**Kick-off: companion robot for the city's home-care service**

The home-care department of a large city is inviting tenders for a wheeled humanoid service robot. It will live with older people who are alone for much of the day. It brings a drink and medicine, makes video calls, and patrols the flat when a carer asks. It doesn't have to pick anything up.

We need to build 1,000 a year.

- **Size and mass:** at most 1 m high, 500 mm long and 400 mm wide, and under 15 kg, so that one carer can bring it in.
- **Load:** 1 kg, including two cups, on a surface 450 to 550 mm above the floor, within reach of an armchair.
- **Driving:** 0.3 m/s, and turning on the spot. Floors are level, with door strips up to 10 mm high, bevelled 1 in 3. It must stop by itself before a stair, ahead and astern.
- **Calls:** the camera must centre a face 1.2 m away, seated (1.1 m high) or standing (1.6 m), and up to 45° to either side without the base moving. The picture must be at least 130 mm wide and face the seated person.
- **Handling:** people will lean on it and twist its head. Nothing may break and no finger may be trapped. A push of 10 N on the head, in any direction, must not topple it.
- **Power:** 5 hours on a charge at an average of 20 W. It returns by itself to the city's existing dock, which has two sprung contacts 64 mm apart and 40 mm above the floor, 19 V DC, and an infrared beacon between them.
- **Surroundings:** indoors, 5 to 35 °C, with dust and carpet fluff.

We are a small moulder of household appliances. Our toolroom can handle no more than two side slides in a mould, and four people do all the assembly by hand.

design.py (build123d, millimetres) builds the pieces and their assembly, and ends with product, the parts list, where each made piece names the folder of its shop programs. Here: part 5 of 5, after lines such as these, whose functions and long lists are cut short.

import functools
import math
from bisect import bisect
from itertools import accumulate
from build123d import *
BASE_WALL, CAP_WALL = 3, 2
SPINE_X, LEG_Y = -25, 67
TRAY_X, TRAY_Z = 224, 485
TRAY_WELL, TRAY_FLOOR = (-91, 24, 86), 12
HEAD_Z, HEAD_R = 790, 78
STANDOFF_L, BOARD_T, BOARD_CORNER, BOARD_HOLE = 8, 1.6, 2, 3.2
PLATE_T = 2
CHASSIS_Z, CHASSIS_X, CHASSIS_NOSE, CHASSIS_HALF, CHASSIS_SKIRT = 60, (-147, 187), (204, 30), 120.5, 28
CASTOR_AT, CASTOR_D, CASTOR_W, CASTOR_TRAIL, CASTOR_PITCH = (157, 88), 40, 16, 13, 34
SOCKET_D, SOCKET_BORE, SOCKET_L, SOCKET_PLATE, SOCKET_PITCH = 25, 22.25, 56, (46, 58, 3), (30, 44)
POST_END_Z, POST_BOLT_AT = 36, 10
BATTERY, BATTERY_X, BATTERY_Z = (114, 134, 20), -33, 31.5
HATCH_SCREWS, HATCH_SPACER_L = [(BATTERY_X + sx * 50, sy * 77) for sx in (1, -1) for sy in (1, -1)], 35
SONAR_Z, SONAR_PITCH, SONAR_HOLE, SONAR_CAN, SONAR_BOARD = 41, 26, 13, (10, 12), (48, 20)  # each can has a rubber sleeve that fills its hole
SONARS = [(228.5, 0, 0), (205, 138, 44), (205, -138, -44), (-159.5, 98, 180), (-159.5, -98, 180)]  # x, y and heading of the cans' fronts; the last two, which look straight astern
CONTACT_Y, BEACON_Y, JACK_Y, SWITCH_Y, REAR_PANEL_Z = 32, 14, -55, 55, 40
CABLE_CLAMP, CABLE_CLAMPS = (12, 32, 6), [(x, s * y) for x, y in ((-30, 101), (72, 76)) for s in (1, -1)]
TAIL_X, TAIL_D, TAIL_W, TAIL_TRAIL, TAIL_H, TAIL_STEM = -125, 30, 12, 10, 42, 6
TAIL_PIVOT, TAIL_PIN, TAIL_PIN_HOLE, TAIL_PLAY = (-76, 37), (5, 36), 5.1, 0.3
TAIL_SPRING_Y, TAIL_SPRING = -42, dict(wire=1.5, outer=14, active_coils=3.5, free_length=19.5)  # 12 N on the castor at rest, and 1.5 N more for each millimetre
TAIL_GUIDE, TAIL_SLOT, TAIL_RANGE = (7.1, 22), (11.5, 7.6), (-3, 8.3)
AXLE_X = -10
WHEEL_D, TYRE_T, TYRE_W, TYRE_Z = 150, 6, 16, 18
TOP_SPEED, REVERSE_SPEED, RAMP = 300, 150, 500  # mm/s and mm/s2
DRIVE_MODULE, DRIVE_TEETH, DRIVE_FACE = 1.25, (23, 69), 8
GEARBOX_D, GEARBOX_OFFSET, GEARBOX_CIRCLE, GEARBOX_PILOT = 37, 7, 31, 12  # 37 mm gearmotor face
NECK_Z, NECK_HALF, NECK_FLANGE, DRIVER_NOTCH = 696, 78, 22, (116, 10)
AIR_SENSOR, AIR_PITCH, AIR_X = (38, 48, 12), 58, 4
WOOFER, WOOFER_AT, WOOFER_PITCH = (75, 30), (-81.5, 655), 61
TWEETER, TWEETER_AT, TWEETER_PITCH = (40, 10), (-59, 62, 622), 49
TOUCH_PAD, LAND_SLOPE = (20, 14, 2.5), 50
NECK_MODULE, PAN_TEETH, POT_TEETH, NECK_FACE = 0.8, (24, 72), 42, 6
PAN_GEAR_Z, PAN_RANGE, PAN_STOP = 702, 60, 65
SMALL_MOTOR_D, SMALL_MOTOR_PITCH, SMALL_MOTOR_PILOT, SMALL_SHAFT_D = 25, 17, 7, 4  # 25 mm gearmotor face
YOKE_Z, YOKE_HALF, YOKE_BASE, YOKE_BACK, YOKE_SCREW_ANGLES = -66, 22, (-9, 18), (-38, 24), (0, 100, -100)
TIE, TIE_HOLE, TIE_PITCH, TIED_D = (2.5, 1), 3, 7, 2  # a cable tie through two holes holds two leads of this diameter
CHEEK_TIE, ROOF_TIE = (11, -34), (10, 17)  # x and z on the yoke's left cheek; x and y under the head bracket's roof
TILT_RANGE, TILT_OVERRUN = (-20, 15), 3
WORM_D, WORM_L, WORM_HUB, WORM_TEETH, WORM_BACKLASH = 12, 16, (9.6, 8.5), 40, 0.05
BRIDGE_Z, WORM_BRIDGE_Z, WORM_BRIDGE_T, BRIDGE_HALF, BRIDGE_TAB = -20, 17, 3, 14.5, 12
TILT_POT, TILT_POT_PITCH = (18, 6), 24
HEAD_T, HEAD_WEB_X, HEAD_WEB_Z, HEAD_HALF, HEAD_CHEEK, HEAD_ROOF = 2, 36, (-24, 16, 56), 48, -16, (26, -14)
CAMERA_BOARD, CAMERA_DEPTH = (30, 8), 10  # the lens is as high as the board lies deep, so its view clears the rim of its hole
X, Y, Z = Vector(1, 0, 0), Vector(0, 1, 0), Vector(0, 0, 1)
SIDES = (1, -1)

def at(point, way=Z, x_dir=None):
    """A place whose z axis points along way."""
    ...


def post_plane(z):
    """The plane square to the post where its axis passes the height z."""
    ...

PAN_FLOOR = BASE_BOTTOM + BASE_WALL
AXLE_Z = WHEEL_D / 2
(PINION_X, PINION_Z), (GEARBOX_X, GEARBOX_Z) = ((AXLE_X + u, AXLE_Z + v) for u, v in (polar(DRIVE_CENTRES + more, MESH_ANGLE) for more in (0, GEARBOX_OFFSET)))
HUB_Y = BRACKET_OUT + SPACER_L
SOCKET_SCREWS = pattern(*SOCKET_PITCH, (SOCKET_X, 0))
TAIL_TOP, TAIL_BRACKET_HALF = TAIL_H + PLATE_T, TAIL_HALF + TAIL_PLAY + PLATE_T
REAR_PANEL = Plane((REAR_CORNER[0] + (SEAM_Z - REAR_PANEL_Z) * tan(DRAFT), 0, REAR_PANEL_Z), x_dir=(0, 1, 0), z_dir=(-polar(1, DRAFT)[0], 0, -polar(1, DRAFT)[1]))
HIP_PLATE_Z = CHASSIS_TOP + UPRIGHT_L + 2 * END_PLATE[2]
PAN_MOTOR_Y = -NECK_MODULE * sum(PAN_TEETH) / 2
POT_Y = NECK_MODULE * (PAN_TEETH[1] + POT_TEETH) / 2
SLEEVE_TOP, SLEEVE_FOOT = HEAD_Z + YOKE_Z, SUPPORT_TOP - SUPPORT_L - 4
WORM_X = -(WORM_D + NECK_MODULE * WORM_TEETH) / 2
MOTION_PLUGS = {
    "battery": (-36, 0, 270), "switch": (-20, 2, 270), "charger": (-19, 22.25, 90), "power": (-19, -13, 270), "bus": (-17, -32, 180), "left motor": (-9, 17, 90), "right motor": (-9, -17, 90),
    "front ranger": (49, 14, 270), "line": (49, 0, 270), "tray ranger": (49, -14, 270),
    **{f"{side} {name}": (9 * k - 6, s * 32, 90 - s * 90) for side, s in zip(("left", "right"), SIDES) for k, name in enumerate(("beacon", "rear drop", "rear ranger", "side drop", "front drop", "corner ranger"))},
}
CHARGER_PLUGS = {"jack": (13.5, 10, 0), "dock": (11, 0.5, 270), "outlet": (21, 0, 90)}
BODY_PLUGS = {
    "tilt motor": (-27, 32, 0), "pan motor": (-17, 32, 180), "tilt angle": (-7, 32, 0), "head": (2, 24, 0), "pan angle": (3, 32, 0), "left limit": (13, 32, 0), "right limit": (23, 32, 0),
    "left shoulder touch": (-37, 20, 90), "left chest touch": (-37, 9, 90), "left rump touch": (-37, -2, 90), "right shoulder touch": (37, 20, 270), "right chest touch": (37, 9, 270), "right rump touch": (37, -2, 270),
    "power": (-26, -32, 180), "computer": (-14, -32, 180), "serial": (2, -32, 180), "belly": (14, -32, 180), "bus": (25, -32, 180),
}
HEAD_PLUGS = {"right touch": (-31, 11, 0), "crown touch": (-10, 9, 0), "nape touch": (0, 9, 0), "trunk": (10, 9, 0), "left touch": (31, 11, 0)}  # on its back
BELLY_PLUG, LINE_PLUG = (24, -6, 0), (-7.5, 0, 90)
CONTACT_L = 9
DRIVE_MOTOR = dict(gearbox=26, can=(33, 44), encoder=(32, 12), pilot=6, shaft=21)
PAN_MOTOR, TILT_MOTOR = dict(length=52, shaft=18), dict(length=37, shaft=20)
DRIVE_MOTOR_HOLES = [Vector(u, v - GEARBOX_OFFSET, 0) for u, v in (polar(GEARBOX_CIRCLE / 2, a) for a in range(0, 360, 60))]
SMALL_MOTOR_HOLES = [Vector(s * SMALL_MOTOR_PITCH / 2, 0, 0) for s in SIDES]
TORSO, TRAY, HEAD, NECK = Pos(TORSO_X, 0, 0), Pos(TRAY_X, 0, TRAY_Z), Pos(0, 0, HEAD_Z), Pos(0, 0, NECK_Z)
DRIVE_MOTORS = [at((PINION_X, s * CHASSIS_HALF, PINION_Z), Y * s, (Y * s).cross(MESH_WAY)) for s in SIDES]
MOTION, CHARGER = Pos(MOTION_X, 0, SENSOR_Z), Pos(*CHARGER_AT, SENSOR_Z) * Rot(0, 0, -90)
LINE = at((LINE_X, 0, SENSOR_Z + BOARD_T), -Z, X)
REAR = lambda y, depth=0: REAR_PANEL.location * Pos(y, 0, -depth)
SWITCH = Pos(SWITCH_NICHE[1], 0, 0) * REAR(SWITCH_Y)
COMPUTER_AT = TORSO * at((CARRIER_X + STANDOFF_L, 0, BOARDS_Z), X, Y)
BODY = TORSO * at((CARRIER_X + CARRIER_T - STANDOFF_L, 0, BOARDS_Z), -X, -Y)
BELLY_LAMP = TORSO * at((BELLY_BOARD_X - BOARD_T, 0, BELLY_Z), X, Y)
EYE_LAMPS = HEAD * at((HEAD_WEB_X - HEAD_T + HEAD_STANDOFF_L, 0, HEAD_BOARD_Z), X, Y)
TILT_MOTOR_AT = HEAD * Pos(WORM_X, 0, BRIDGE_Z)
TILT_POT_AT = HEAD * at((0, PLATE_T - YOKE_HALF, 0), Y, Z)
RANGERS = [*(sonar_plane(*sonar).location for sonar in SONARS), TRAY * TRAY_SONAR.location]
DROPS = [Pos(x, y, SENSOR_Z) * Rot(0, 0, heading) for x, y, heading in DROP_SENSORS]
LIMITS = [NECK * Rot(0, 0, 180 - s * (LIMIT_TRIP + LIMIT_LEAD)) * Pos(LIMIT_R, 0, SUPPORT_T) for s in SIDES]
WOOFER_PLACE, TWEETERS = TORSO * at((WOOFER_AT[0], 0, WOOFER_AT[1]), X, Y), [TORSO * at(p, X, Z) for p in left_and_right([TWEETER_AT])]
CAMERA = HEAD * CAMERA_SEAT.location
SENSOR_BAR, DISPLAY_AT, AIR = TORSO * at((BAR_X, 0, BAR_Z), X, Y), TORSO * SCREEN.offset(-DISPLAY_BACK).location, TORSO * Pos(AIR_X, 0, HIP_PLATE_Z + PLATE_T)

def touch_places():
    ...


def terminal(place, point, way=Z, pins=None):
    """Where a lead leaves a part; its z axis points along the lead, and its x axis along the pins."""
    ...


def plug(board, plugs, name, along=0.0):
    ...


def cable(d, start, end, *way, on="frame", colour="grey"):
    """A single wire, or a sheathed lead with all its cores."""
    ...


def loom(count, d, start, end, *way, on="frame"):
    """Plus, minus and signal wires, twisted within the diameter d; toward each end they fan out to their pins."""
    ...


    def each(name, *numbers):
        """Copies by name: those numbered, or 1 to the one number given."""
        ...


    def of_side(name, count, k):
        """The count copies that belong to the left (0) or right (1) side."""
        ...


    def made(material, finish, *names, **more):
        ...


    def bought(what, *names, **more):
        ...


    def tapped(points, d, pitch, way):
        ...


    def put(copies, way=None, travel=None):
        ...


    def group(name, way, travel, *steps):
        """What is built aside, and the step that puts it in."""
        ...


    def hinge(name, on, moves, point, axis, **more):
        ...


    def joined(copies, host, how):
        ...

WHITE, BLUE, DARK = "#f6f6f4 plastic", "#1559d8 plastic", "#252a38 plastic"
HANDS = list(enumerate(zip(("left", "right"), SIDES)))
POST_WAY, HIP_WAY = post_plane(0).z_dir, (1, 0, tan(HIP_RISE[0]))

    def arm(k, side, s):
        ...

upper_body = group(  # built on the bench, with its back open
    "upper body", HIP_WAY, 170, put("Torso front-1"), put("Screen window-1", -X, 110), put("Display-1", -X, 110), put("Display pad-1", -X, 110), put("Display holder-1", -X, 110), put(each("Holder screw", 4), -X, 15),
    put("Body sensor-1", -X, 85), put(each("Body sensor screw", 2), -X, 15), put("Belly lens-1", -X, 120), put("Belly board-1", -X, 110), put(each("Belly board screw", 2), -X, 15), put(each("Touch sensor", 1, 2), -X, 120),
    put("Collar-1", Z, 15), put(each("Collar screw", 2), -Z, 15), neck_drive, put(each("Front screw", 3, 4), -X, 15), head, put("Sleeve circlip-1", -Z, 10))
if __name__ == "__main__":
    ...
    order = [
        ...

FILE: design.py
        *upper_body, put(each("Front screw", 1, 2), -X, 15), put("Post boot-1", POST_WAY, 20),  # the boot is cemented where the post has come to stand
        *group("tray", POST_WAY, 120, put("Post-1"), put("Tray plate-1", Z, 10), put("Tray underside-1", -POST_WAY, 470), put(each("Tray plate screw", 4), Z, 20), put("Ultrasonic sensor-6", Z, 20),
               put("Tray top-1", Z, 20), put(each("Cup screw", 3), Z, 35), put(each("Tray screw", 2), -Z, 35)), put("Post bolt-1", Y, 38), put("Post nut-1", -Y, 14),
        *(step for k, hand in HANDS for step in arm(k, *hand)), put(each("Shoulder screw", 4), -X, 130), put(each("Grip screw", 2), -Z, 45),
        *group("carrier", -X, 50, put("Chest carrier-1"), put(each("Computer standoff", 4), -X, 12), put(each("Body board standoff", 4), X, 12),
               put("Computer-1", X, 25), put(each("Computer screw", 4), X, 12), put("Body board-1", -X, 15), put(each("Body board screw", 4), -X, 12)), put(each("Carrier screw", 4), -X, 12),
        *group("back", -X, 130, put("Torso back-1"), put(["Woofer-1", *each("Speaker", 2)], X, 100), put(each("Speaker screw", 8), X, 15), put(each("Touch sensor", 3, 4, 5, 6), X, 70)), put(each("Seam screw", 2), -X, 80), put(each("Back screw", 4), -X, 70),

        *group("pan", -Z, 70, put("Bottom pan-1"), *({"put": [f"Ultrasonic sensor-{k + 1}"], "path": [-Plane(RANGERS[k]).z_dir * 10, Z * 30]} for k in range(len(SONARS))),
               put([*each("Drop sensor", 6), "Line board-1", "Motion board-1", "Charger board-1", *each("Cable clamp", 4)], Z, 32), put(each("Floor sensor screw", 8) + each("Motion board screw", 4) + each("Charger board screw", 4), Z, 15),
               put([*each("Dock contact", 2), "Power switch-1", "Charging jack-1"], REAR_PANEL.z_dir, 25), put([*each("Contact nut", 2), "Jack nut-1", *each("Beacon receiver", 2)], -REAR_PANEL.z_dir, 14)), put(each("Pan screw", 6), -Z, 45),
        *group("battery", -Z, 50, put("Battery hatch-1"), put("Battery-1", Z, 20)), put(each("Hatch screw", 4), -Z, 18),
    ]

    on_motion, on_charger, on_body = (functools.partial(plug, board, plugs) for board, plugs in ((MOTION, MOTION_PLUGS), (CHARGER, CHARGER_PLUGS), (BODY, BODY_PLUGS)))
    on_head = lambda name: terminal(EYE_LAMPS, (*HEAD_PLUGS[name][:2], -6), -Z, X)
    under_computer, over_computer = (lambda x: terminal(COMPUTER_AT, (x, -44, 9))), (lambda x: terminal(COMPUTER_AT, (x, 49, 5), Y, X))
    on_ranger = lambda k: terminal(RANGERS[k], (0, 6, -SONAR_CAN[1] - BOARD_T - 3), -Z)
    on_drop, on_touch = (lambda k: terminal(DROPS[k], (8.5, 0, BOARD_T + 4))), (lambda k: terminal(touch_places()[k], (0, 0, TOUCH_PAD[2])))
    on_motor = lambda k: terminal(DRIVE_MOTORS[k], (0, -GEARBOX_OFFSET, -DRIVE_MOTOR["gearbox"] - DRIVE_MOTOR["can"][1] - DRIVE_MOTOR["encoder"][1]), -Z)
    on_battery, on_switch = (lambda y: at((BATTERY_X + BATTERY[0] / 2, y, BATTERY_Z + 14), X)), (lambda s: terminal(SWITCH, (s * 3.5, 0, -17), -Z))
    on_beacon, in_battery_socket = (lambda s: terminal(REAR(s * BEACON_Y), (0, 0, -BASE_WALL - 4), -Z)), (lambda k: terminal(MOTION, (MOTION_PLUGS["battery"][0] - 14, 6 - 4 * k, BOARD_T + 2.5), -X))
    on_limit = lambda k: terminal(LIMITS[k], (0, SIDES[k] * 4.5, 1), Y * SIDES[k], X)
    handed = lambda s, *points: [(x, s * y, z) for x, y, z in points]
    on_speaker = lambda place, size: terminal(place, (-0.275 * size[0], 0, 0.8 * size[1]), -X)

    def on_floor(s, lane):
        """The way of a lead from the rear along the pan's floor: through two clamps and under the motor, inboard of the wheel's bracket."""
        (_, outer), (x, inner), aside = *CABLE_CLAMPS[::2], 3.4 * lane
        return [(along, s * (y + aside), PAN_FLOOR + high) for along, y, high in ((-60, outer, 2.3), (GEARBOX_X - 27 + aside / 2, outer, 2.3), (GEARBOX_X - 9 + aside / 2, inner, 1.6), (x + 18, inner, 2.8))]

    def through_ties(s):
        """The way of a lead from the pan sleeve to the head. Between its two ties it bows along a ray from the tilt axis, so that nodding bends it and doesn't pull it."""
        (x, z), (u, v), aside = CHEEK_TIE, ROOF_TIE, s * TIED_D / 2
        cheek, roof = YOKE_HALF - PLATE_T - TIED_D / 2, HEAD_Z + HEAD_WEB_Z[2] - HEAD_T - TIED_D / 2
        return [(2 * s, 3.5, SLEEVE_FOOT - 12), "neck", (2 * s, 3.5, SLEEVE_TOP + 8), (x + aside, cheek, HEAD_Z + z - 8), (x + aside, cheek, HEAD_Z + 2), (4 + aside, cheek - 2, HEAD_Z + 12),
                "head", (u + aside, -4, roof - 12), (u + aside, 2, roof), (u + aside, v + 5, roof), (u + aside, v + 16, roof - 3)]

    # Rails. 11.1 V: battery (10 Ah), 10 A fuse, rear switch; it feeds both wheel bridges (1.9 A each at most),
    #   and through a 3 A fuse and up the left upright the neck's bridges (0.5 A) and the computer (0.5 A, 2 A at full volume). The switch cuts all drives.
    #   19 V, 2 A: jack or dock, to the charger board: 3 A fuse, LT3652 (12.55 V, 2 A). Its 7-core lead to the motion board, fused at 3 A, also carries the controller's halt line,
    #   and both wires of the pack's thermistor, whose return meets ground only at the LT3652.
    #   5 V, 2 A: one converter on the motion board and one on the body board. 3.3 V, 10 mA: the compass.
    # Motion board: wheel motors on DRV8871 bridges, with their Hall encoders in the same 6-core leads; 6 rangers, 6 drop sensors, 2 beacon receivers, the line board and the dock's voltage on its controller.
    #   It holds the wheels to TOP_SPEED and REVERSE_SPEED, and ramps them at RAMP. A drop sensor that loses the floor, or falls silent, stops them within 20 ms and without the ramp.
    #   Ahead the floor is seen 97 before the castors, or 62 at the worst slant, and the robot stops in 60 (on the ramp it would in 96); astern it is seen 52 before the tail wheel, and the robot stops in 26.
    #   The leads from the chassis and from the battery have loops, so that pan and hatch can hang open while they are plugged.
    # Body board: pan and tilt motors on a TB6612; both potentiometers, 2 limit switches and 6 touch zones on its controller; the belly lamp on a MOSFET.
    #   The leads of the back shell's touch zones and speakers have loops, so that it stands 150 off while they are plugged.
    # Head board: eye lamps, infrared link and 4 touch zones, on a 3-core lead through the pan sleeve; its sockets face the open back, and the leads of nape and ears have loops.
    # Computer: display, camera (through the sleeve), body sensor and microphones, 3 speakers, air sensor.
    # A serial bus runs from the motion board up the right upright to the body board, and on to the computer. There are no brakes: the bridges short the windings, and without power a diode across the switch does above 0.4 m/s.
    # Plugs that fit each other's sockets on one board have the same pin-out: PH 3 is 5 V, ground, signal; the bus has PH 4, the wheel motors XH 6, the charger XH 7, the computer's serial line ZH 3 and the belly lamp ZH 2.
    cables = [
        *loom(3, TIED_D, on_body("head"), on_head("trunk"), (-77, 9, 626), *through_ties(1), (16, 33, 832), (17, 12, 832)),  # head board
        *loom(2, 2, on_body("tilt motor"), terminal(TILT_MOTOR_AT, (SMALL_MOTOR_D / 2 - 0.3, 0, 5 - TILT_MOTOR["length"]), X), (-81, 5, 624), (-2, 0, SLEEVE_FOOT - 12), "neck"),  # tilt motor
        *loom(3, 2, on_body("tilt angle"), terminal(TILT_POT_AT, (0, TILT_POT[0] / 2, 5.5), Y), (-84, 1, 623), (2, -3, SLEEVE_FOOT - 12), "neck", (2, -3, SLEEVE_TOP + 14), (17, -13, 781)),  # tilt potentiometer
        cable(2.2, on_battery(22), in_battery_socket(0), (72, 22, 55), (72, 6, 56), (31, 6, 55), colour="red"),  # battery, plus
        cable(2.2, on_battery(-22), in_battery_socket(1), (72, -22, 55), (72, 2, 56), (31, 2, 55), colour="black"),  # battery, minus
        cable(1.4, on_battery(-18), in_battery_socket(2), (72, -19, 52), (72, -2, 52), (34, -2, 52)),  # battery, thermistor
        cable(1.4, on_battery(-15), in_battery_socket(3), (68, -17, 51), (68, -6, 51), (34, -6, 51), colour="white"),  # battery, the thermistor's own return
        cable(2.2, on_switch(-1), on_motion("switch", -2), (-104, 58, 45), (-93, 88, 42), (-78, 101, 26), *on_floor(1, 0), (94, 69, 51), (78, 20, 55), colour="red"),  # power switch, from the fuse
        cable(2.2, on_switch(1), on_motion("switch", 2), (-108, 63, 46), (-96, 91, 43), (-80, 104, 26), *on_floor(1, 1), (98, 72, 52), (85, 14, 55), colour="red"),  # power switch, to the rail
        *loom(2, 2.5, terminal(REAR(JACK_Y), (0, -3.25, -11), -Y, X), on_charger("jack"), (-148, -38, 55), (-148, 28, 55), (-110, 62, 56)),  # charging jack
        *loom(3, 2.6, on_charger("outlet"), on_motion("charger"), (-102, 76, 53), (-90, 90, 38), (-76, 97, 26), *on_floor(1, -1), (90, 64, 49)),  # charger board
        cable(1.6, terminal(REAR(CONTACT_Y), (0, 0, -CONTACT_L), -Z), on_charger("dock", -1.25), (-132, 40, 52), (-126, 72, 53), colour="red"),  # dock contact, plus
        cable(1.6, terminal(REAR(-CONTACT_Y), (0, 0, -CONTACT_L), -Z), on_charger("dock", 1.25), (-144, -20, 50), (-144, 24, 50), (-128, 50, 55), (-124, 72, 56), colour="black"),  # dock contact, minus
        cable(2, on_beacon(1), on_motion("left beacon"), (-142, 30, 34), (-120, 50, 26), (-114, 90, 26), *on_floor(1, -2), (87, 60, 47)),  # left beacon receiver
        cable(2, on_beacon(-1), on_motion("right beacon"), (-144, -32, 33), (-143, -64, 26), (-125, -94, 25), *on_floor(-1, 0), (90, -62, 48)),  # right beacon receiver
        cable(2, on_drop(4), on_motion("left rear drop"), (-116, 120, 48), (-98, 110, 42), (-80, 108, 26), *on_floor(1, 2), (101, 76, 48)),  # left rear drop sensor
        cable(2, on_drop(5), on_motion("right rear drop"), (-116, -120, 48), (-98, -107, 40), (-80, -104, 26), *on_floor(-1, 1), (98, -72, 48)),  # right rear drop sensor
        cable(2, on_ranger(3), on_motion("left rear ranger"), (-98, 113, 46), (-78, 111, 26), *on_floor(1, 3), (104, 80, 48)),  # left rear ranger
        cable(2, on_ranger(4), on_motion("right rear ranger"), (-104, -108, 27), *on_floor(-1, 2), (101, -76, 48)),  # right rear ranger
        cable(2, on_drop(2), on_motion("left side drop"), (124, 126, 46), (104, 100, 50), (106, 70, 52)),  # left side drop sensor
        cable(2, on_drop(3), on_motion("right side drop"), (124, -126, 46), (104, -100, 50), (106, -70, 52)),  # right side drop sensor
        cable(2, on_drop(0), on_motion("left front drop"), (175, 52, 48), (140, 42, 50)),  # left front drop sensor
        cable(2, on_drop(1), on_motion("right front drop"), (175, -52, 48), (140, -42, 50)),  # right front drop sensor
        cable(2, on_ranger(0), on_motion("front ranger"), (186, 22, 47)),  # front ranger
        cable(2, on_ranger(1), on_motion("left corner ranger"), (200, 98, 45), (194, 66, 42), (165, 44, 46)),  # left corner ranger
        cable(2, on_ranger(2), on_motion("right corner ranger"), (200, -98, 45), (194, -66, 42), (165, -44, 46)),  # right corner ranger
        *loom(3, 2.5, terminal(LINE, (LINE_PLUG[0], -4, -6), -Z, Y), on_motion("line", 4), (150, -17, 54), (135, -12, 55)),  # line board
        *loom(3, 3, on_motor(0), on_motion("left motor", -3.75), (66, 25, 48), (124, 26, 52), (124, 10, 54)),  # left motor and encoder
        *loom(3, 3, on_motor(1), on_motion("right motor", -3.75), (66, -27, 48), (124, -28, 52), (124, -12, 54)),  # right motor and encoder
        *loom(2, 2.4, on_motion("power", -1.25), on_body("power"), (110, -4, 47), (110, 16, 47), (36, 33, 55), (20, 50, 55), (SPINE_X, LEG_Y, CHASSIS_Z - 5), (SPINE_X, LEG_Y, HIP_PLATE_Z + 16), (-74, 45, 554), (-80, 19, 551)),  # power to the torso, up the left upright
        cable(1.4, on_motion("power", 2.5), at((*SOCKET_SCREWS[2], CHASSIS_Z - SOCKET_PLATE[2] - 2.2), -Z), (60, -10, 50), (60, 8, 50), (130, -6, 46), colour="green"),  # the chassis's ground
        *loom(3, 2, on_motion("bus"), on_body("bus"), (112, -24, 46), (112, -14, 48), (36, -33, 55), (20, -50, 55), (SPINE_X, -LEG_Y, CHASSIS_Z - 5), (SPINE_X, -LEG_Y, HIP_PLATE_Z + 16), (-78, -44, 543)),  # bus, up the right upright
        cable(2, on_ranger(5), on_motion("tray ranger"), post_plane(TRAY_Z - 20).origin, post_plane(POST_END_Z + 50).origin - X * 6, post_plane(POST_END_Z - 8).origin - X * 6, (195, -14, 28), (190, -30, 44), (160, -22, 48)),  # tray ranger, down the post
        *loom(2, 2.5, on_body("computer"), under_computer(18), (-79, -3, 545), (-67, -23, 503), (-31, 10, 504)),  # computer, power
        cable(2, on_body("serial"), under_computer(-6), (-79, -13, 522), (-50, -6, 497), (-33, -9, 506)),  # computer, serial
        cable(2, terminal(AIR, (0, -16, AIR_SENSOR[2])), over_computer(-12), (-25, -16, 622)),  # air sensor
        cable(1, terminal(DISPLAY_AT, (0, -43, 0), -Z), over_computer(0), (0, 0, 604), (-28, 0, 625), colour="white"),  # display, flat cable
        cable(2, terminal(SENSOR_BAR, (8, 0, -BOARD_T), -Z), over_computer(12), (42, 8, 688), (28, 14, 650), (-30, 12, 640), colour="black"),  # body sensor and microphones
        cable(TIED_D, over_computer(6), terminal(CAMERA, (CAMERA_BOARD[0] / 2, 0, -BOARD_T / 2), X), (-38, 6, 645), *through_ties(-1), (30, 33, 849), colour="black"),  # camera
        *loom(2, 2, on_speaker(WOOFER_PLACE, WOOFER), over_computer(-6), (-62, -44, 652), (-61, -46, 600), (-67, -62, 526), (-67, -48, 524), (-61, -42, 616), (-58, -14, 628)),  # woofer
        *loom(2, 2, on_speaker(TWEETERS[0], TWEETER), over_computer(21), (-62, 68, 508), (-63, 50, 508), (-62, 44, 612), (-58, 24, 626)),  # left speaker
        *loom(2, 2, on_speaker(TWEETERS[1], TWEETER), over_computer(-21), (-62, -68, 508), (-63, -50, 508), (-61, -44, 612), (-59, -24, 626)),  # right speaker
        *loom(2, 2, on_body("belly"), terminal(BELLY_LAMP, (BELLY_PLUG[0], BELLY_PLUG[1] - 4.5, BOARD_T + 3), -Y, X), (-79, 0, 535), (-57, 14, 501)),  # belly lamp
        *loom(2, 2, on_body("pan motor"), terminal(NECK, (0, PAN_MOTOR_Y, -PAN_MOTOR["length"]), -Z), (-79, 12, 603), (-58, -7, 634)),  # pan motor
        *loom(3, 2, on_body("pan angle"), terminal(NECK, (0, POT_Y + 13, -7), Y, X), (-80, -5, 612), (-8, 64, 682)),  # pan potentiometer
        *loom(3, 1.5, on_body("left limit"), on_limit(0), (-78, -12, 606), (-56, 18, 626), (-46, 21, 653), (-24, 18, 684), (-24, 12, 701)),  # left limit switch
        *loom(3, 1.5, on_body("right limit"), on_limit(1), (-78, -26, 611), (-50, -23, 655), (-24, -18, 684), (-24, -12, 701)),  # right limit switch
        cable(1.5, on_body("left chest touch"), on_touch(0), (-77, 54, 572)),  # left chest touch zone
        cable(1.5, on_body("right chest touch"), on_touch(1), (-77, -54, 572)),  # right chest touch zone
        *(cable(1.5, on_body(f"{side} rump touch"), on_touch(2 + k), *handed(s, (-78, 48, 552), (-58, 57, 528), (-38, 54, 480), (22, 52, 478), (22, 80, 478), (-36, 80, 480), (-50, 72, 504), (-64, 48, 516))) for k, (side, s) in HANDS),  # rump touch zones
        *(cable(1.5, on_body(f"{side} shoulder touch"), on_touch(4 + k), *handed(s, (-77, 50, 582), (-44, 62, 560), (-36, 64, 506), (-30, 84, 506), (-32, 84, 646))) for k, (side, s) in HANDS),  # shoulder touch zones
        cable(1.5, on_head("crown touch"), on_touch(6), (14, -12, 830), (-20, -8, 834), on="head"),  # crown touch zone
        cable(1.5, on_head("nape touch"), on_touch(7), (18, -8, 826), (-6, -14, 836), (-44, -10, 834), (-50, -32, 812), (-54, -30, 782), (-56, 28, 782), (-54, 22, 806), on="head"),  # nape touch zone
        *(cable(1.5, on_head(f"{side} touch"), on_touch(8 + k), *handed(s, (-22, 33, 820), (-32, 36, 796), (-22, 44, 760), (8, 50, 760)), on="head") for k, (side, s) in HANDS),  # ear touch zones
    ]

    product = {
        "name": "Wangzai wheeled humanoid service robot",
        "yearly": 1000,
        "pieces": {
            **made("ABS", DARK, "Deck", "Bottom pan", "Battery hatch", "Post boot"),
            **made("ABS", BLUE, "Foot", *(f"{side} {part} {half}" for side in ("Left", "Right") for part in ("leg", "arm") for half in ("outer", "inner")), "Left ear arc", "Right ear arc"),
            **made("ABS", WHITE, "Torso front", "Torso back", "Collar", "Tray top", "Tray underside", "Face shell", "Head back", "Left ear", "Right ear", "Throat guard"),
            **made("PC", "#5e2226 plastic", "Front strip"), **made("PC", "#141414 plastic", "Crown cap"), **made("PC", "#6a3fd0 plastic", "Left eye", "Right eye"), **made("PC", "#3a2a8c plastic", "Belly lens"),
            **made("acrylic", "clear", "Screen window"), **made("foam", "black foam", "Display pad", "Battery pad", "Camera pad"),
            **made("PA6-GF30", "black plastic", "Wheel hub", "Neck support"), **made("TPU", "dark grey rubber", "Tyre"),
            **made("acetal (POM)", "white plastic", "Wheel gear", "Pan gear", "Potentiometer gear", "Worm wheel"),
            **made("steel DC01", "zinc steel", "Chassis", "Wheel bracket", "Hip plate", "Chest carrier", "Neck plate", "Display holder", "Camera clamp", "Yoke base", "Yoke cheek", "Motor bridge", "Worm bridge", "Tail bracket"),
            **made("structural steel S355", "zinc steel", "Head bracket", "Tail arm"), **made("spring steel", "steel", "Tail spring"),
            **made("mild steel S235", "zinc steel", "Socket plate", "Socket tube", "Upright", "End plate"), **made("stainless steel 304", "stainless steel", "Post", "Tray plate"),
            **made("steel C45", "steel", "Stub axle", "Drive pinion"), **made("stainless steel 303", "stainless steel", "Tilt pin", "Slip hub"), **made("aluminium 6061-T6", "aluminium", "Axle spacer", "Pan sleeve", "Gear spacer", "Head hub", "Clutch hub"),
            **made("brass C360", "brass", "Worm", "Pan pinion"), **made("brass C360", "nickel", "Dock contact"),
            **made("FR4", "green", "Motion board", "Charger board", "Line board", "Body board", "Head board", "Belly board"),
            **bought("TAPPING 2.9x9.5", *(f"{place} screw" for place in ("Wheel gear", "Deck", "Foot", "Pan", "Floor sensor", "Motion board", "Charger board", "Leg", "Tray plate", "Cup", "Tray", "Front", "Holder", "Body sensor", "Belly board", "Collar", "Speaker", "Arm", "Seam", "Guard", "Clamp", "Cap", "Head"))),
            **bought("TAPPING 2.9x13", "Shoulder screw"), **bought("TAPPING 2.9x25", "Face screw", "Grip screw"),
            **bought("ISO7045 M3x6", *(f"{place} screw" for place in ("Spacer", "Drive motor", "Air sensor", "Computer", "Body board", "Support", "Pan motor", "Yoke", "Potentiometer", "Hub", "Head board"))),
            **bought("pan head screw with collar DIN 967 M3 x 8", "Back screw", material="steel", finish="zinc steel", grams=0.9, threads=[{"male": True, "d": 3, "pitch": 0.5, "from": [0, 0, -8], "to": [0, 0, 0]}]),
            **bought("ISO7045 M3x8", "Ear screw"), **bought("ISO7045 M3x12", "Hatch screw"), **bought("ISO7380 M4x6", "Castor screw", "Carrier screw"), **bought("ISO7380 M4x8", "Bracket screw", "Socket screw"),
            **bought("ISO7380 M3x6", "Tilt motor screw", "Keeper screw"), **bought("ISO7380 M5x8", "Ankle screw", "Hip screw", "Guide screw"), **bought("ISO7380 M5x35", "Post bolt"), **bought("ISO7040 M5", "Post nut"),
            **bought("ISO4026 M3x4", "Pinion set screw", "Pan set screw", "Worm set screw", "Hub set screw"), **bought("ISO4026 M4x5", "Clutch set screw"), **bought("DIN6799 4", "Tail pin clip"), **bought("DIN6799 6", "Worm clip"),
            **bought("ISO4032 M8", "Axle nut"), **bought("ISO4035 M8x1", "Jack nut"), **bought("ISO4035 M6", "Tail castor nut"), **bought("ISO10511 M4", "Contact nut"), **bought("MAGNET 4x3", "Limit magnet"), **bought("FOOT 10x3", "Tail buffer"),
            **bought("CLINCH M3", "Flange nut", "Air sensor nut", "Support nut"), **bought("CLINCH M4", "Chassis nut", "Skirt nut", "Carrier nut"),
            **bought("STANDOFF M3x8", "Computer standoff", "Body board standoff"), **bought("STANDOFF M3x6", "Head board standoff"), **bought("STANDOFF M5x22", "Spring guide"),
            **bought("BEARING 608", "Wheel bearing inner ring", "Wheel bearing outer ring"), **bought("BEARING 6804", "Pan bearing inner ring", "Pan bearing outer ring"),
            **bought("flanged ball bearing F685ZZ 5 x 11 x 5", "Tilt bearing inner ring", "Tilt bearing outer ring", material="steel", finish="steel"),
            **bought("circlip DIN 471, 20 x 1.2", "Sleeve circlip", material="spring steel", finish="blackened steel", grams=1.4, flexible=True),
            **bought("ISO7089 M10", "Clutch washer"), **bought("ISO4032 M10x1", "Clutch nut"), **bought("disc spring DIN 2093 B 20, 20 x 10.2 x 0.8", "Clutch spring", material="spring steel", finish="blackened steel", grams=1.5),
            **bought("hexagon spacer M3 x 35, tapped at both ends", "Hatch spacer", material="steel", finish="zinc steel", grams=5.5, threads=tapped([(0, 0, 0), (0, 0, HATCH_SPACER_L - 10)], 3, 0.5, Z * 10)),
            **bought("flanged ball bearing F608ZZ 8 x 22 x 7", "Worm bearing inner ring", "Worm bearing outer ring", material="steel", finish="steel"),
            **bought("shim ring 5 x 7 x 1", "Tilt shim", material="steel", finish="steel", grams=0.15),
            **bought("tolerance ring 10 x 4 for torque limiting, 0.4 N m", "Tolerance ring", material="stainless spring steel 301", finish="stainless steel", grams=0.15, flexible=True),
            **bought("clevis pin 5 x 36, grooved for DIN 6799", "Tail pin", material="steel", finish="zinc steel", grams=6),
            **bought("self-adhesive flat cable clamp 30 mm", "Cable clamp", material="PA6", finish="white plastic", grams=1),
            **bought("cable tie 2.5 x 100", "Cable tie", material="PA6", finish="black plastic", grams=0.1, flexible=True),
            **bought("snap bush for a 14 mm hole", "Cable bush", material="PA6", finish="black plastic", grams=0.6, flexible=True),
            **bought("SWITCH rocker", "Power switch"), **bought("JACK 5.5x2.1", "Charging jack"),
            **bought(DRIVE_UNIT := "DC gear motor 37 mm, 12 V 19 W, 30:1, 150 rpm, 0.65 N m, with Hall encoder and suppression capacitors", "Drive motor", finish="steel", grams=290, threads=tapped(DRIVE_MOTOR_HOLES, 3, 0.5, -Z * 5)),
            **bought(DRIVE_UNIT, "Drive motor shaft", finish="steel", grams=6),
            **bought(PAN_UNIT := "DC gear motor 25 mm, 12 V 2.5 W, 100:1, 30 rpm, 0.25 N m, with suppression capacitors", "Pan motor", finish="steel", grams=90, threads=tapped(SMALL_MOTOR_HOLES, 3, 0.5, -Z * 5)),
            **bought(PAN_UNIT, "Pan motor shaft", finish="steel", grams=1.6),
            **bought(TILT_UNIT := "DC gear motor 25 mm, 12 V 3 W, 10:1, 270 rpm, 0.055 N m, with suppression capacitors", "Tilt motor", finish="steel", grams=65, threads=tapped(SMALL_MOTOR_HOLES, 3, 0.5, -Z * 5)),
            **bought(TILT_UNIT, "Tilt motor shaft", finish="steel", grams=2.4),
            **bought(PAN_POT := "potentiometer 16 mm, 10 k linear, 300 degrees, 6 mm D shaft", "Pan potentiometer", finish="steel", grams=6, threads=[{"male": True, "d": 7, "pitch": 0.75, "from": [0, 0, 5], "to": [0, 0, 0]}]),
            **bought(PAN_POT, "Pan potentiometer shaft", finish="aluminium", grams=2),
            **bought("panel nut M7 x 0.75", "Potentiometer nut", material="steel", finish="steel", grams=0.7, threads=tapped([(0, 0, 0)], 7, 0.75, Z * 2)),
            **bought(TILT_POT_UNIT := "hollow-shaft potentiometer, 10 k linear, 5 mm D bore", "Tilt potentiometer", finish="black plastic", grams=4, threads=tapped([(s * TILT_POT_PITCH / 2, 0, 0) for s in SIDES], 3, 0.5, Z * 6)),
            **bought(TILT_POT_UNIT, "Tilt potentiometer rotor", finish="white plastic", grams=0.5),
            **bought("Hall limit switch module 5 V", "Pan limit switch", finish="black plastic", grams=0.5),
            **bought(CASTOR := "swivel castor 40 mm, 60 high", "Castor plate", "Castor fork", finish="zinc steel", grams=42), **bought(CASTOR, "Castor wheel", finish="grey rubber", grams=20),
            **bought(TAIL_CASTOR := "swivel castor 30 mm, 42 high, with M6 stem", "Tail castor stem", finish="zinc steel", grams=14, threads=[{"male": True, "d": TAIL_STEM, "pitch": 1, "from": [0, 0, 7], "to": [0, 0, 0]}]),
            **bought(TAIL_CASTOR, "Tail castor fork", finish="zinc steel", grams=22), **bought(TAIL_CASTOR, "Tail castor wheel", finish="grey rubber", grams=9),
            **bought("lithium battery pack 11.1 V 10 Ah with protection board and thermistor", "Battery", finish="blue plastic", grams=620),
            **bought("ultrasonic ranging module 5 V, 10 mm transducers in rubber sleeves", "Ultrasonic sensor", finish="black plastic", grams=7), **bought("infrared drop sensor module 5 V", "Drop sensor", finish="blue plastic", grams=2),
            **bought("infrared beacon receiver 38 kHz 5 V with hood", "Beacon receiver", finish="black plastic", grams=1),
            **bought("capacitive touch sensor module 5 V", "Touch sensor", finish="red plastic", grams=1),
            **bought("7.0 inch IPS display 1024 x 600, 5 V 2 W", "Display", finish="#2c3532 plastic", grams=130),
            **bought("camera module 1 megapixel, 90 degrees, lens 10 mm high, with light sensor and infrared lamps, 5 V", "Camera", finish="#6d7580 plastic", grams=3),
            **bought("body infrared sensor module 5 V with lens dome and two microphones in rubber boots", "Body sensor", finish="#c9ccd1 plastic", grams=5),
            **bought("Android computer 12 V 6 W with heat sink, 2.1 amplifier, Wi-Fi, Bluetooth, ZigBee, GSM and 433 MHz radios", "Computer", finish="green plastic", grams=110),
            **bought("air sensor module 5 V 0.5 W with fan: dust, gas, temperature, humidity", "Air sensor", finish="steel", grams=40),
            **bought("loudspeaker 75 mm, 4 ohm 10 W", "Woofer", finish="black plastic", grams=230), **bought("loudspeaker 40 mm, 4 ohm 3 W", "Speaker", finish="black plastic", grams=28),
        },
        "bodies": {
            "frame": ["Chassis-1"],
            **{f"{side} wheel": [f"Wheel hub-{k + 1}", f"Tyre-{k + 1}", f"Wheel gear-{k + 1}", *of_side("Wheel gear screw", 3, k), *of_side("Wheel bearing outer ring", 2, k)] for k, (side, _) in HANDS},
            **{f"{side} pinion": [f"Drive motor shaft-{k + 1}", f"Drive pinion-{k + 1}", f"Pinion set screw-{k + 1}"] for k, (side, _) in HANDS},
            **{f"{side} castor {part}": [f"Castor {part}-{k + 1}"] for k, (side, _) in HANDS for part in ("fork", "wheel")},
            "tail arm": ["Tail arm-1", "Tail castor stem-1", "Tail castor nut-1"], "tail castor fork": ["Tail castor fork-1"], "tail castor wheel": ["Tail castor wheel-1"],
            "pan pinion": ["Pan motor shaft-1", "Slip hub-1", "Tolerance ring-1", "Pan pinion-1", "Pan set screw-1"],  # the pinion slips on its hub under overload; as one body
            "potentiometer gear": ["Pan potentiometer shaft-1", "Potentiometer gear-1"],
            "neck": ["Pan sleeve-1", "Gear spacer-1", "Pan gear-1", "Limit magnet-1", "Sleeve circlip-1", *each("Pan bearing inner ring", 2), "Yoke base-1", *each("Yoke cheek", 2), *each("Yoke screw", 3), *each("Tilt bearing outer ring", 2), "Motor bridge-1",
                     "Worm bridge-1", "Worm bearing outer ring-1", *each("Keeper screw", 2), "Tilt motor-1", *each("Tilt motor screw", 2), "Tilt potentiometer-1", *each("Potentiometer screw", 2),
                     "Throat guard-1", *each("Guard screw", 2), "Cable tie-1"],
            "worm": ["Tilt motor shaft-1", "Worm-1", "Worm set screw-1", "Worm bearing inner ring-1", "Worm clip-1"],
            "head": ["Tilt pin-1", "Worm wheel-1", *(f"Clutch {part}-1" for part in ("hub", "washer", "spring", "nut", "set screw")),  # the wheel slips on its hub under overload; as one body
                     "Tilt potentiometer rotor-1", *each("Tilt bearing inner ring", 2), *each("Head hub", 2), *each("Hub set screw", 2), "Tilt shim-1", "Head bracket-1", *each("Hub screw", 4), "Head board-1",
                     *each("Head board standoff", 2), *each("Head board screw", 2), "Face shell-1", *each("Face screw", 4), "Crown cap-1", "Camera-1", "Camera pad-1", "Camera clamp-1", *each("Clamp screw", 2), "Cable tie-2", *each("Cap screw", 2), "Head back-1", *each("Head screw", 4),
                     *(f"{side} {part}-1" for side in ("Left", "Right") for part in ("eye", "ear", "ear arc")), *each("Ear screw", 2), *each("Touch sensor", 7, 8, 9, 10)],
        },
        "joins": [
            *joined(each("Chassis nut", 14) + each("Skirt nut", 6) + ["Spring guide-1"], "Chassis-1", "press"), *joined(each("Flange nut", 1, 2) + each("Carrier nut", 1, 2) + each("Air sensor nut", 2), "Hip plate-1", "press"),
            *joined(each("Computer standoff", 4) + each("Body board standoff", 4), "Chest carrier-1", "press"), *joined(each("Flange nut", 3, 4) + each("Carrier nut", 3, 4) + each("Support nut", 4), "Neck plate-1", "press"),
            *joined(each("Head board standoff", 2), "Head bracket-1", "press"),
            *(join for k in (0, 1) for join in ([f"Stub axle-{k + 1}", f"Wheel bracket-{k + 1}", "press"], [f"Tyre-{k + 1}", f"Wheel hub-{k + 1}", "overmould"],
                                                *joined(of_side("Wheel bearing outer ring", 2, k), f"Wheel hub-{k + 1}", "press"), *joined(of_side("End plate", 2, k), f"Upright-{k + 1}", "weld"))),  # MIG fillets
            ["Socket tube-1", "Socket plate-1", "weld"], ["Tray plate-1", "Post-1", "weld"], *(join for plate in ("Yoke base-1", "Motor bridge-1", "Worm bridge-1") for join in joined(each("Yoke cheek", 2), plate, "weld")),  # TIG
            *([bush, plate, "snap"] for bush, plate in zip(each("Cable bush", 4), each("End plate", 1, 3, 2, 4))),
            ["Power switch-1", "Bottom pan-1", "snap"],
            *joined(each("Pan bearing outer ring", 2), "Neck support-1", "press"), *([f"Tilt bearing outer ring-{n}", f"Yoke cheek-{n}", "press"] for n in (1, 2)),
            ["Potentiometer gear-1", "Pan potentiometer shaft-1", "press"], ["Pan gear-1", "Pan sleeve-1", "press"], ["Limit magnet-1", "Pan gear-1", "press"],
            ["Worm bearing inner ring-1", "Worm-1", "press"], ["Tolerance ring-1", "Slip hub-1", "press"], ["Pan pinion-1", "Tolerance ring-1", "press"],
            ["Clutch nut-1", "Clutch hub-1", "glue"], ["Gear spacer-1", "Pan sleeve-1", "glue"],  # thread lock
            *joined(["Front strip-1", "Post boot-1"], "Deck-1", "glue"), *joined(["Left eye-1", "Right eye-1"], "Face shell-1", "glue"), ["Belly lens-1", "Torso front-1", "glue"],  # solvent cement
            *([f"{side} ear arc-1", f"{side} ear-1", "glue"] for side in ("Left", "Right")),
            ["Screen window-1", "Torso front-1", "glue"], ["Display-1", "Screen window-1", "glue"], ["Display pad-1", "Display-1", "glue"], *joined([*each("Battery pad", 2), "Tail buffer-1"], "Chassis-1", "glue"),  # peelable adhesive tape
            *joined(each("Cable clamp", 4), "Bottom pan-1", "glue"), ["Camera pad-1", "Camera clamp-1", "glue"],  # adhesive tape
            ["Cable tie-1", "Yoke cheek-1", "tie"], ["Cable tie-2", "Head bracket-1", "tie"],
            *joined(each("Ultrasonic sensor", 5) + each("Beacon receiver", 2), "Bottom pan-1", "glue"), ["Ultrasonic sensor-6", "Tray underside-1", "glue"], *joined(each("Pan limit switch", 2), "Neck support-1", "glue"),  # hot melt
            *([pad, shell, "glue"] for pad, shell in zip(each("Touch sensor", 10), ["Torso front-1"] * 2 + ["Torso back-1"] * 4 + ["Crown cap-1", "Head back-1", "Left ear-1", "Right ear-1"])),  # adhesive pads
        ],
        "joints": [
            *(joint for side, s in zip(("left", "right"), SIDES) for joint in (
                hinge(f"{side} wheel", "frame", f"{side} wheel", (AXLE_X, s * (HUB_Y + TYRE_Z), AXLE_Z), Y), hinge(f"{side} motor", "frame", f"{side} pinion", (PINION_X, s * HUB_Y, PINION_Z), Y),
                hinge(f"{side} castor swivel", "frame", f"{side} castor fork", (CASTOR_AT[0], s * CASTOR_AT[1], CHASSIS_Z - 8), Z),
                hinge(f"{side} castor wheel", f"{side} castor fork", f"{side} castor wheel", (CASTOR_AT[0] - CASTOR_TRAIL, s * CASTOR_AT[1], CASTOR_D / 2), Y))),
            hinge("tail arm", "frame", "tail arm", (TAIL_X, *TAIL_PIVOT), X, range=TAIL_RANGE, lifted=True),
            hinge("tail castor swivel", "tail arm", "tail castor fork", (TAIL_X, 0, TAIL_H - 6), Z),
            hinge("tail castor wheel", "tail castor fork", "tail castor wheel", (TAIL_X - TAIL_TRAIL, 0, TAIL_D / 2), Y),
            hinge("head pan", "frame", "neck", (0, 0, NECK_Z), Z, range=[-PAN_RANGE, PAN_RANGE]),
            hinge("pan motor", "frame", "pan pinion", (0, PAN_MOTOR_Y, NECK_Z), Z),
            hinge("pan potentiometer", "frame", "potentiometer gear", (0, POT_Y, NECK_Z), Z),
            hinge("head tilt", "neck", "head", (0, 0, HEAD_Z), Y, range=TILT_RANGE),
            hinge("tilt motor", "neck", "worm", (WORM_X, 0, HEAD_Z + BRIDGE_Z), Z),
        ],
        "stops": [{"joint": "tail arm", "at": angle, "between": ["Tail arm-1", stop]} for angle, stop in zip(TAIL_RANGE, ("Guide screw-1", "Tail buffer-1"))],
        "springs": [{"copy": "Tail spring-1", "from": ["frame", (TAIL_X, TAIL_SPRING_Y, CHASSIS_Z)], "to": ["tail arm", (TAIL_X, TAIL_SPRING_Y, TAIL_TOP)]}],
        "couples": [
            *({"follows": f"{side} motor", "drive": f"{side} wheel", "ratio": -DRIVE_TEETH[1] / DRIVE_TEETH[0], "between": [f"Drive pinion-{k + 1}", f"Wheel gear-{k + 1}"]} for k, (side, _) in HANDS),
            {"follows": "pan motor", "drive": "head pan", "ratio": -PAN_TEETH[1] / PAN_TEETH[0], "between": ["Pan pinion-1", "Pan gear-1"]},
            {"follows": "pan potentiometer", "drive": "head pan", "ratio": -PAN_TEETH[1] / POT_TEETH, "between": ["Potentiometer gear-1", "Pan gear-1"]},
            {"follows": "tilt motor", "drive": "head tilt", "ratio": -WORM_TEETH, "between": ["Worm-1", "Worm wheel-1"]},
        ],
        "drives": [
            *({"joint": f"{side} wheel", "by": [f"Drive motor-{k + 1}", f"Drive motor shaft-{k + 1}"], "rated": 1.7, "peak": 2.5, "speed": 300} for k, (side, _) in HANDS),  # all speeds at 12 V; a half-empty battery gives 8% less
            {"joint": "head pan", "by": ["Pan motor-1", "Pan motor shaft-1"], "rated": 0.6, "peak": 1.2, "speed": 60},
            {"joint": "head tilt", "by": ["Tilt motor-1", "Tilt motor shaft-1"], "rated": 0.6, "peak": 1, "speed": 40},  # the worm passes on 29%; in both axes the clutch sets the peak
        ],
        "rolls": {"along": X, "wheels": [wheel for k, (side, _) in HANDS for wheel in ([f"{side} wheel", f"Tyre-{k + 1}"], [f"{side} castor wheel", f"Castor wheel-{k + 1}"])] + [["tail castor wheel", "Tail castor wheel-1"]]},
        "tools": [{"on": "Tray top-1", "at": Vector(TRAY_X + sum(TRAY_WELL[:2]) / 2, 0, TRAY_Z + TRAY_FLOOR), "payload_kg": 1}],
        "carries": [{"on": ["Tray top-1"], "newtons": 10}],
        "order": order,
        "cables": cables,
        "show": [
            {"move": {"roll": 300}, "seconds": 300 / TOP_SPEED + TOP_SPEED / RAMP},
            {"light": True, "seconds": 0.3},
            {"move": {"head pan": 55, "head tilt": -18}, "seconds": 1.2},
            {"move": {"head pan": -55}, "seconds": 1.8},
            {"move": {"head pan": 0, "head tilt": 14}, "seconds": 1},
            {"move": {"head tilt": 0, "roll": 120}, "seconds": 180 / REVERSE_SPEED + REVERSE_SPEED / RAMP},
        ],
        "spec": {"size": [434, 332, 871], "grams": 12000, "volts": 11.1, "watts": 20, "run_hours": 5},
    }
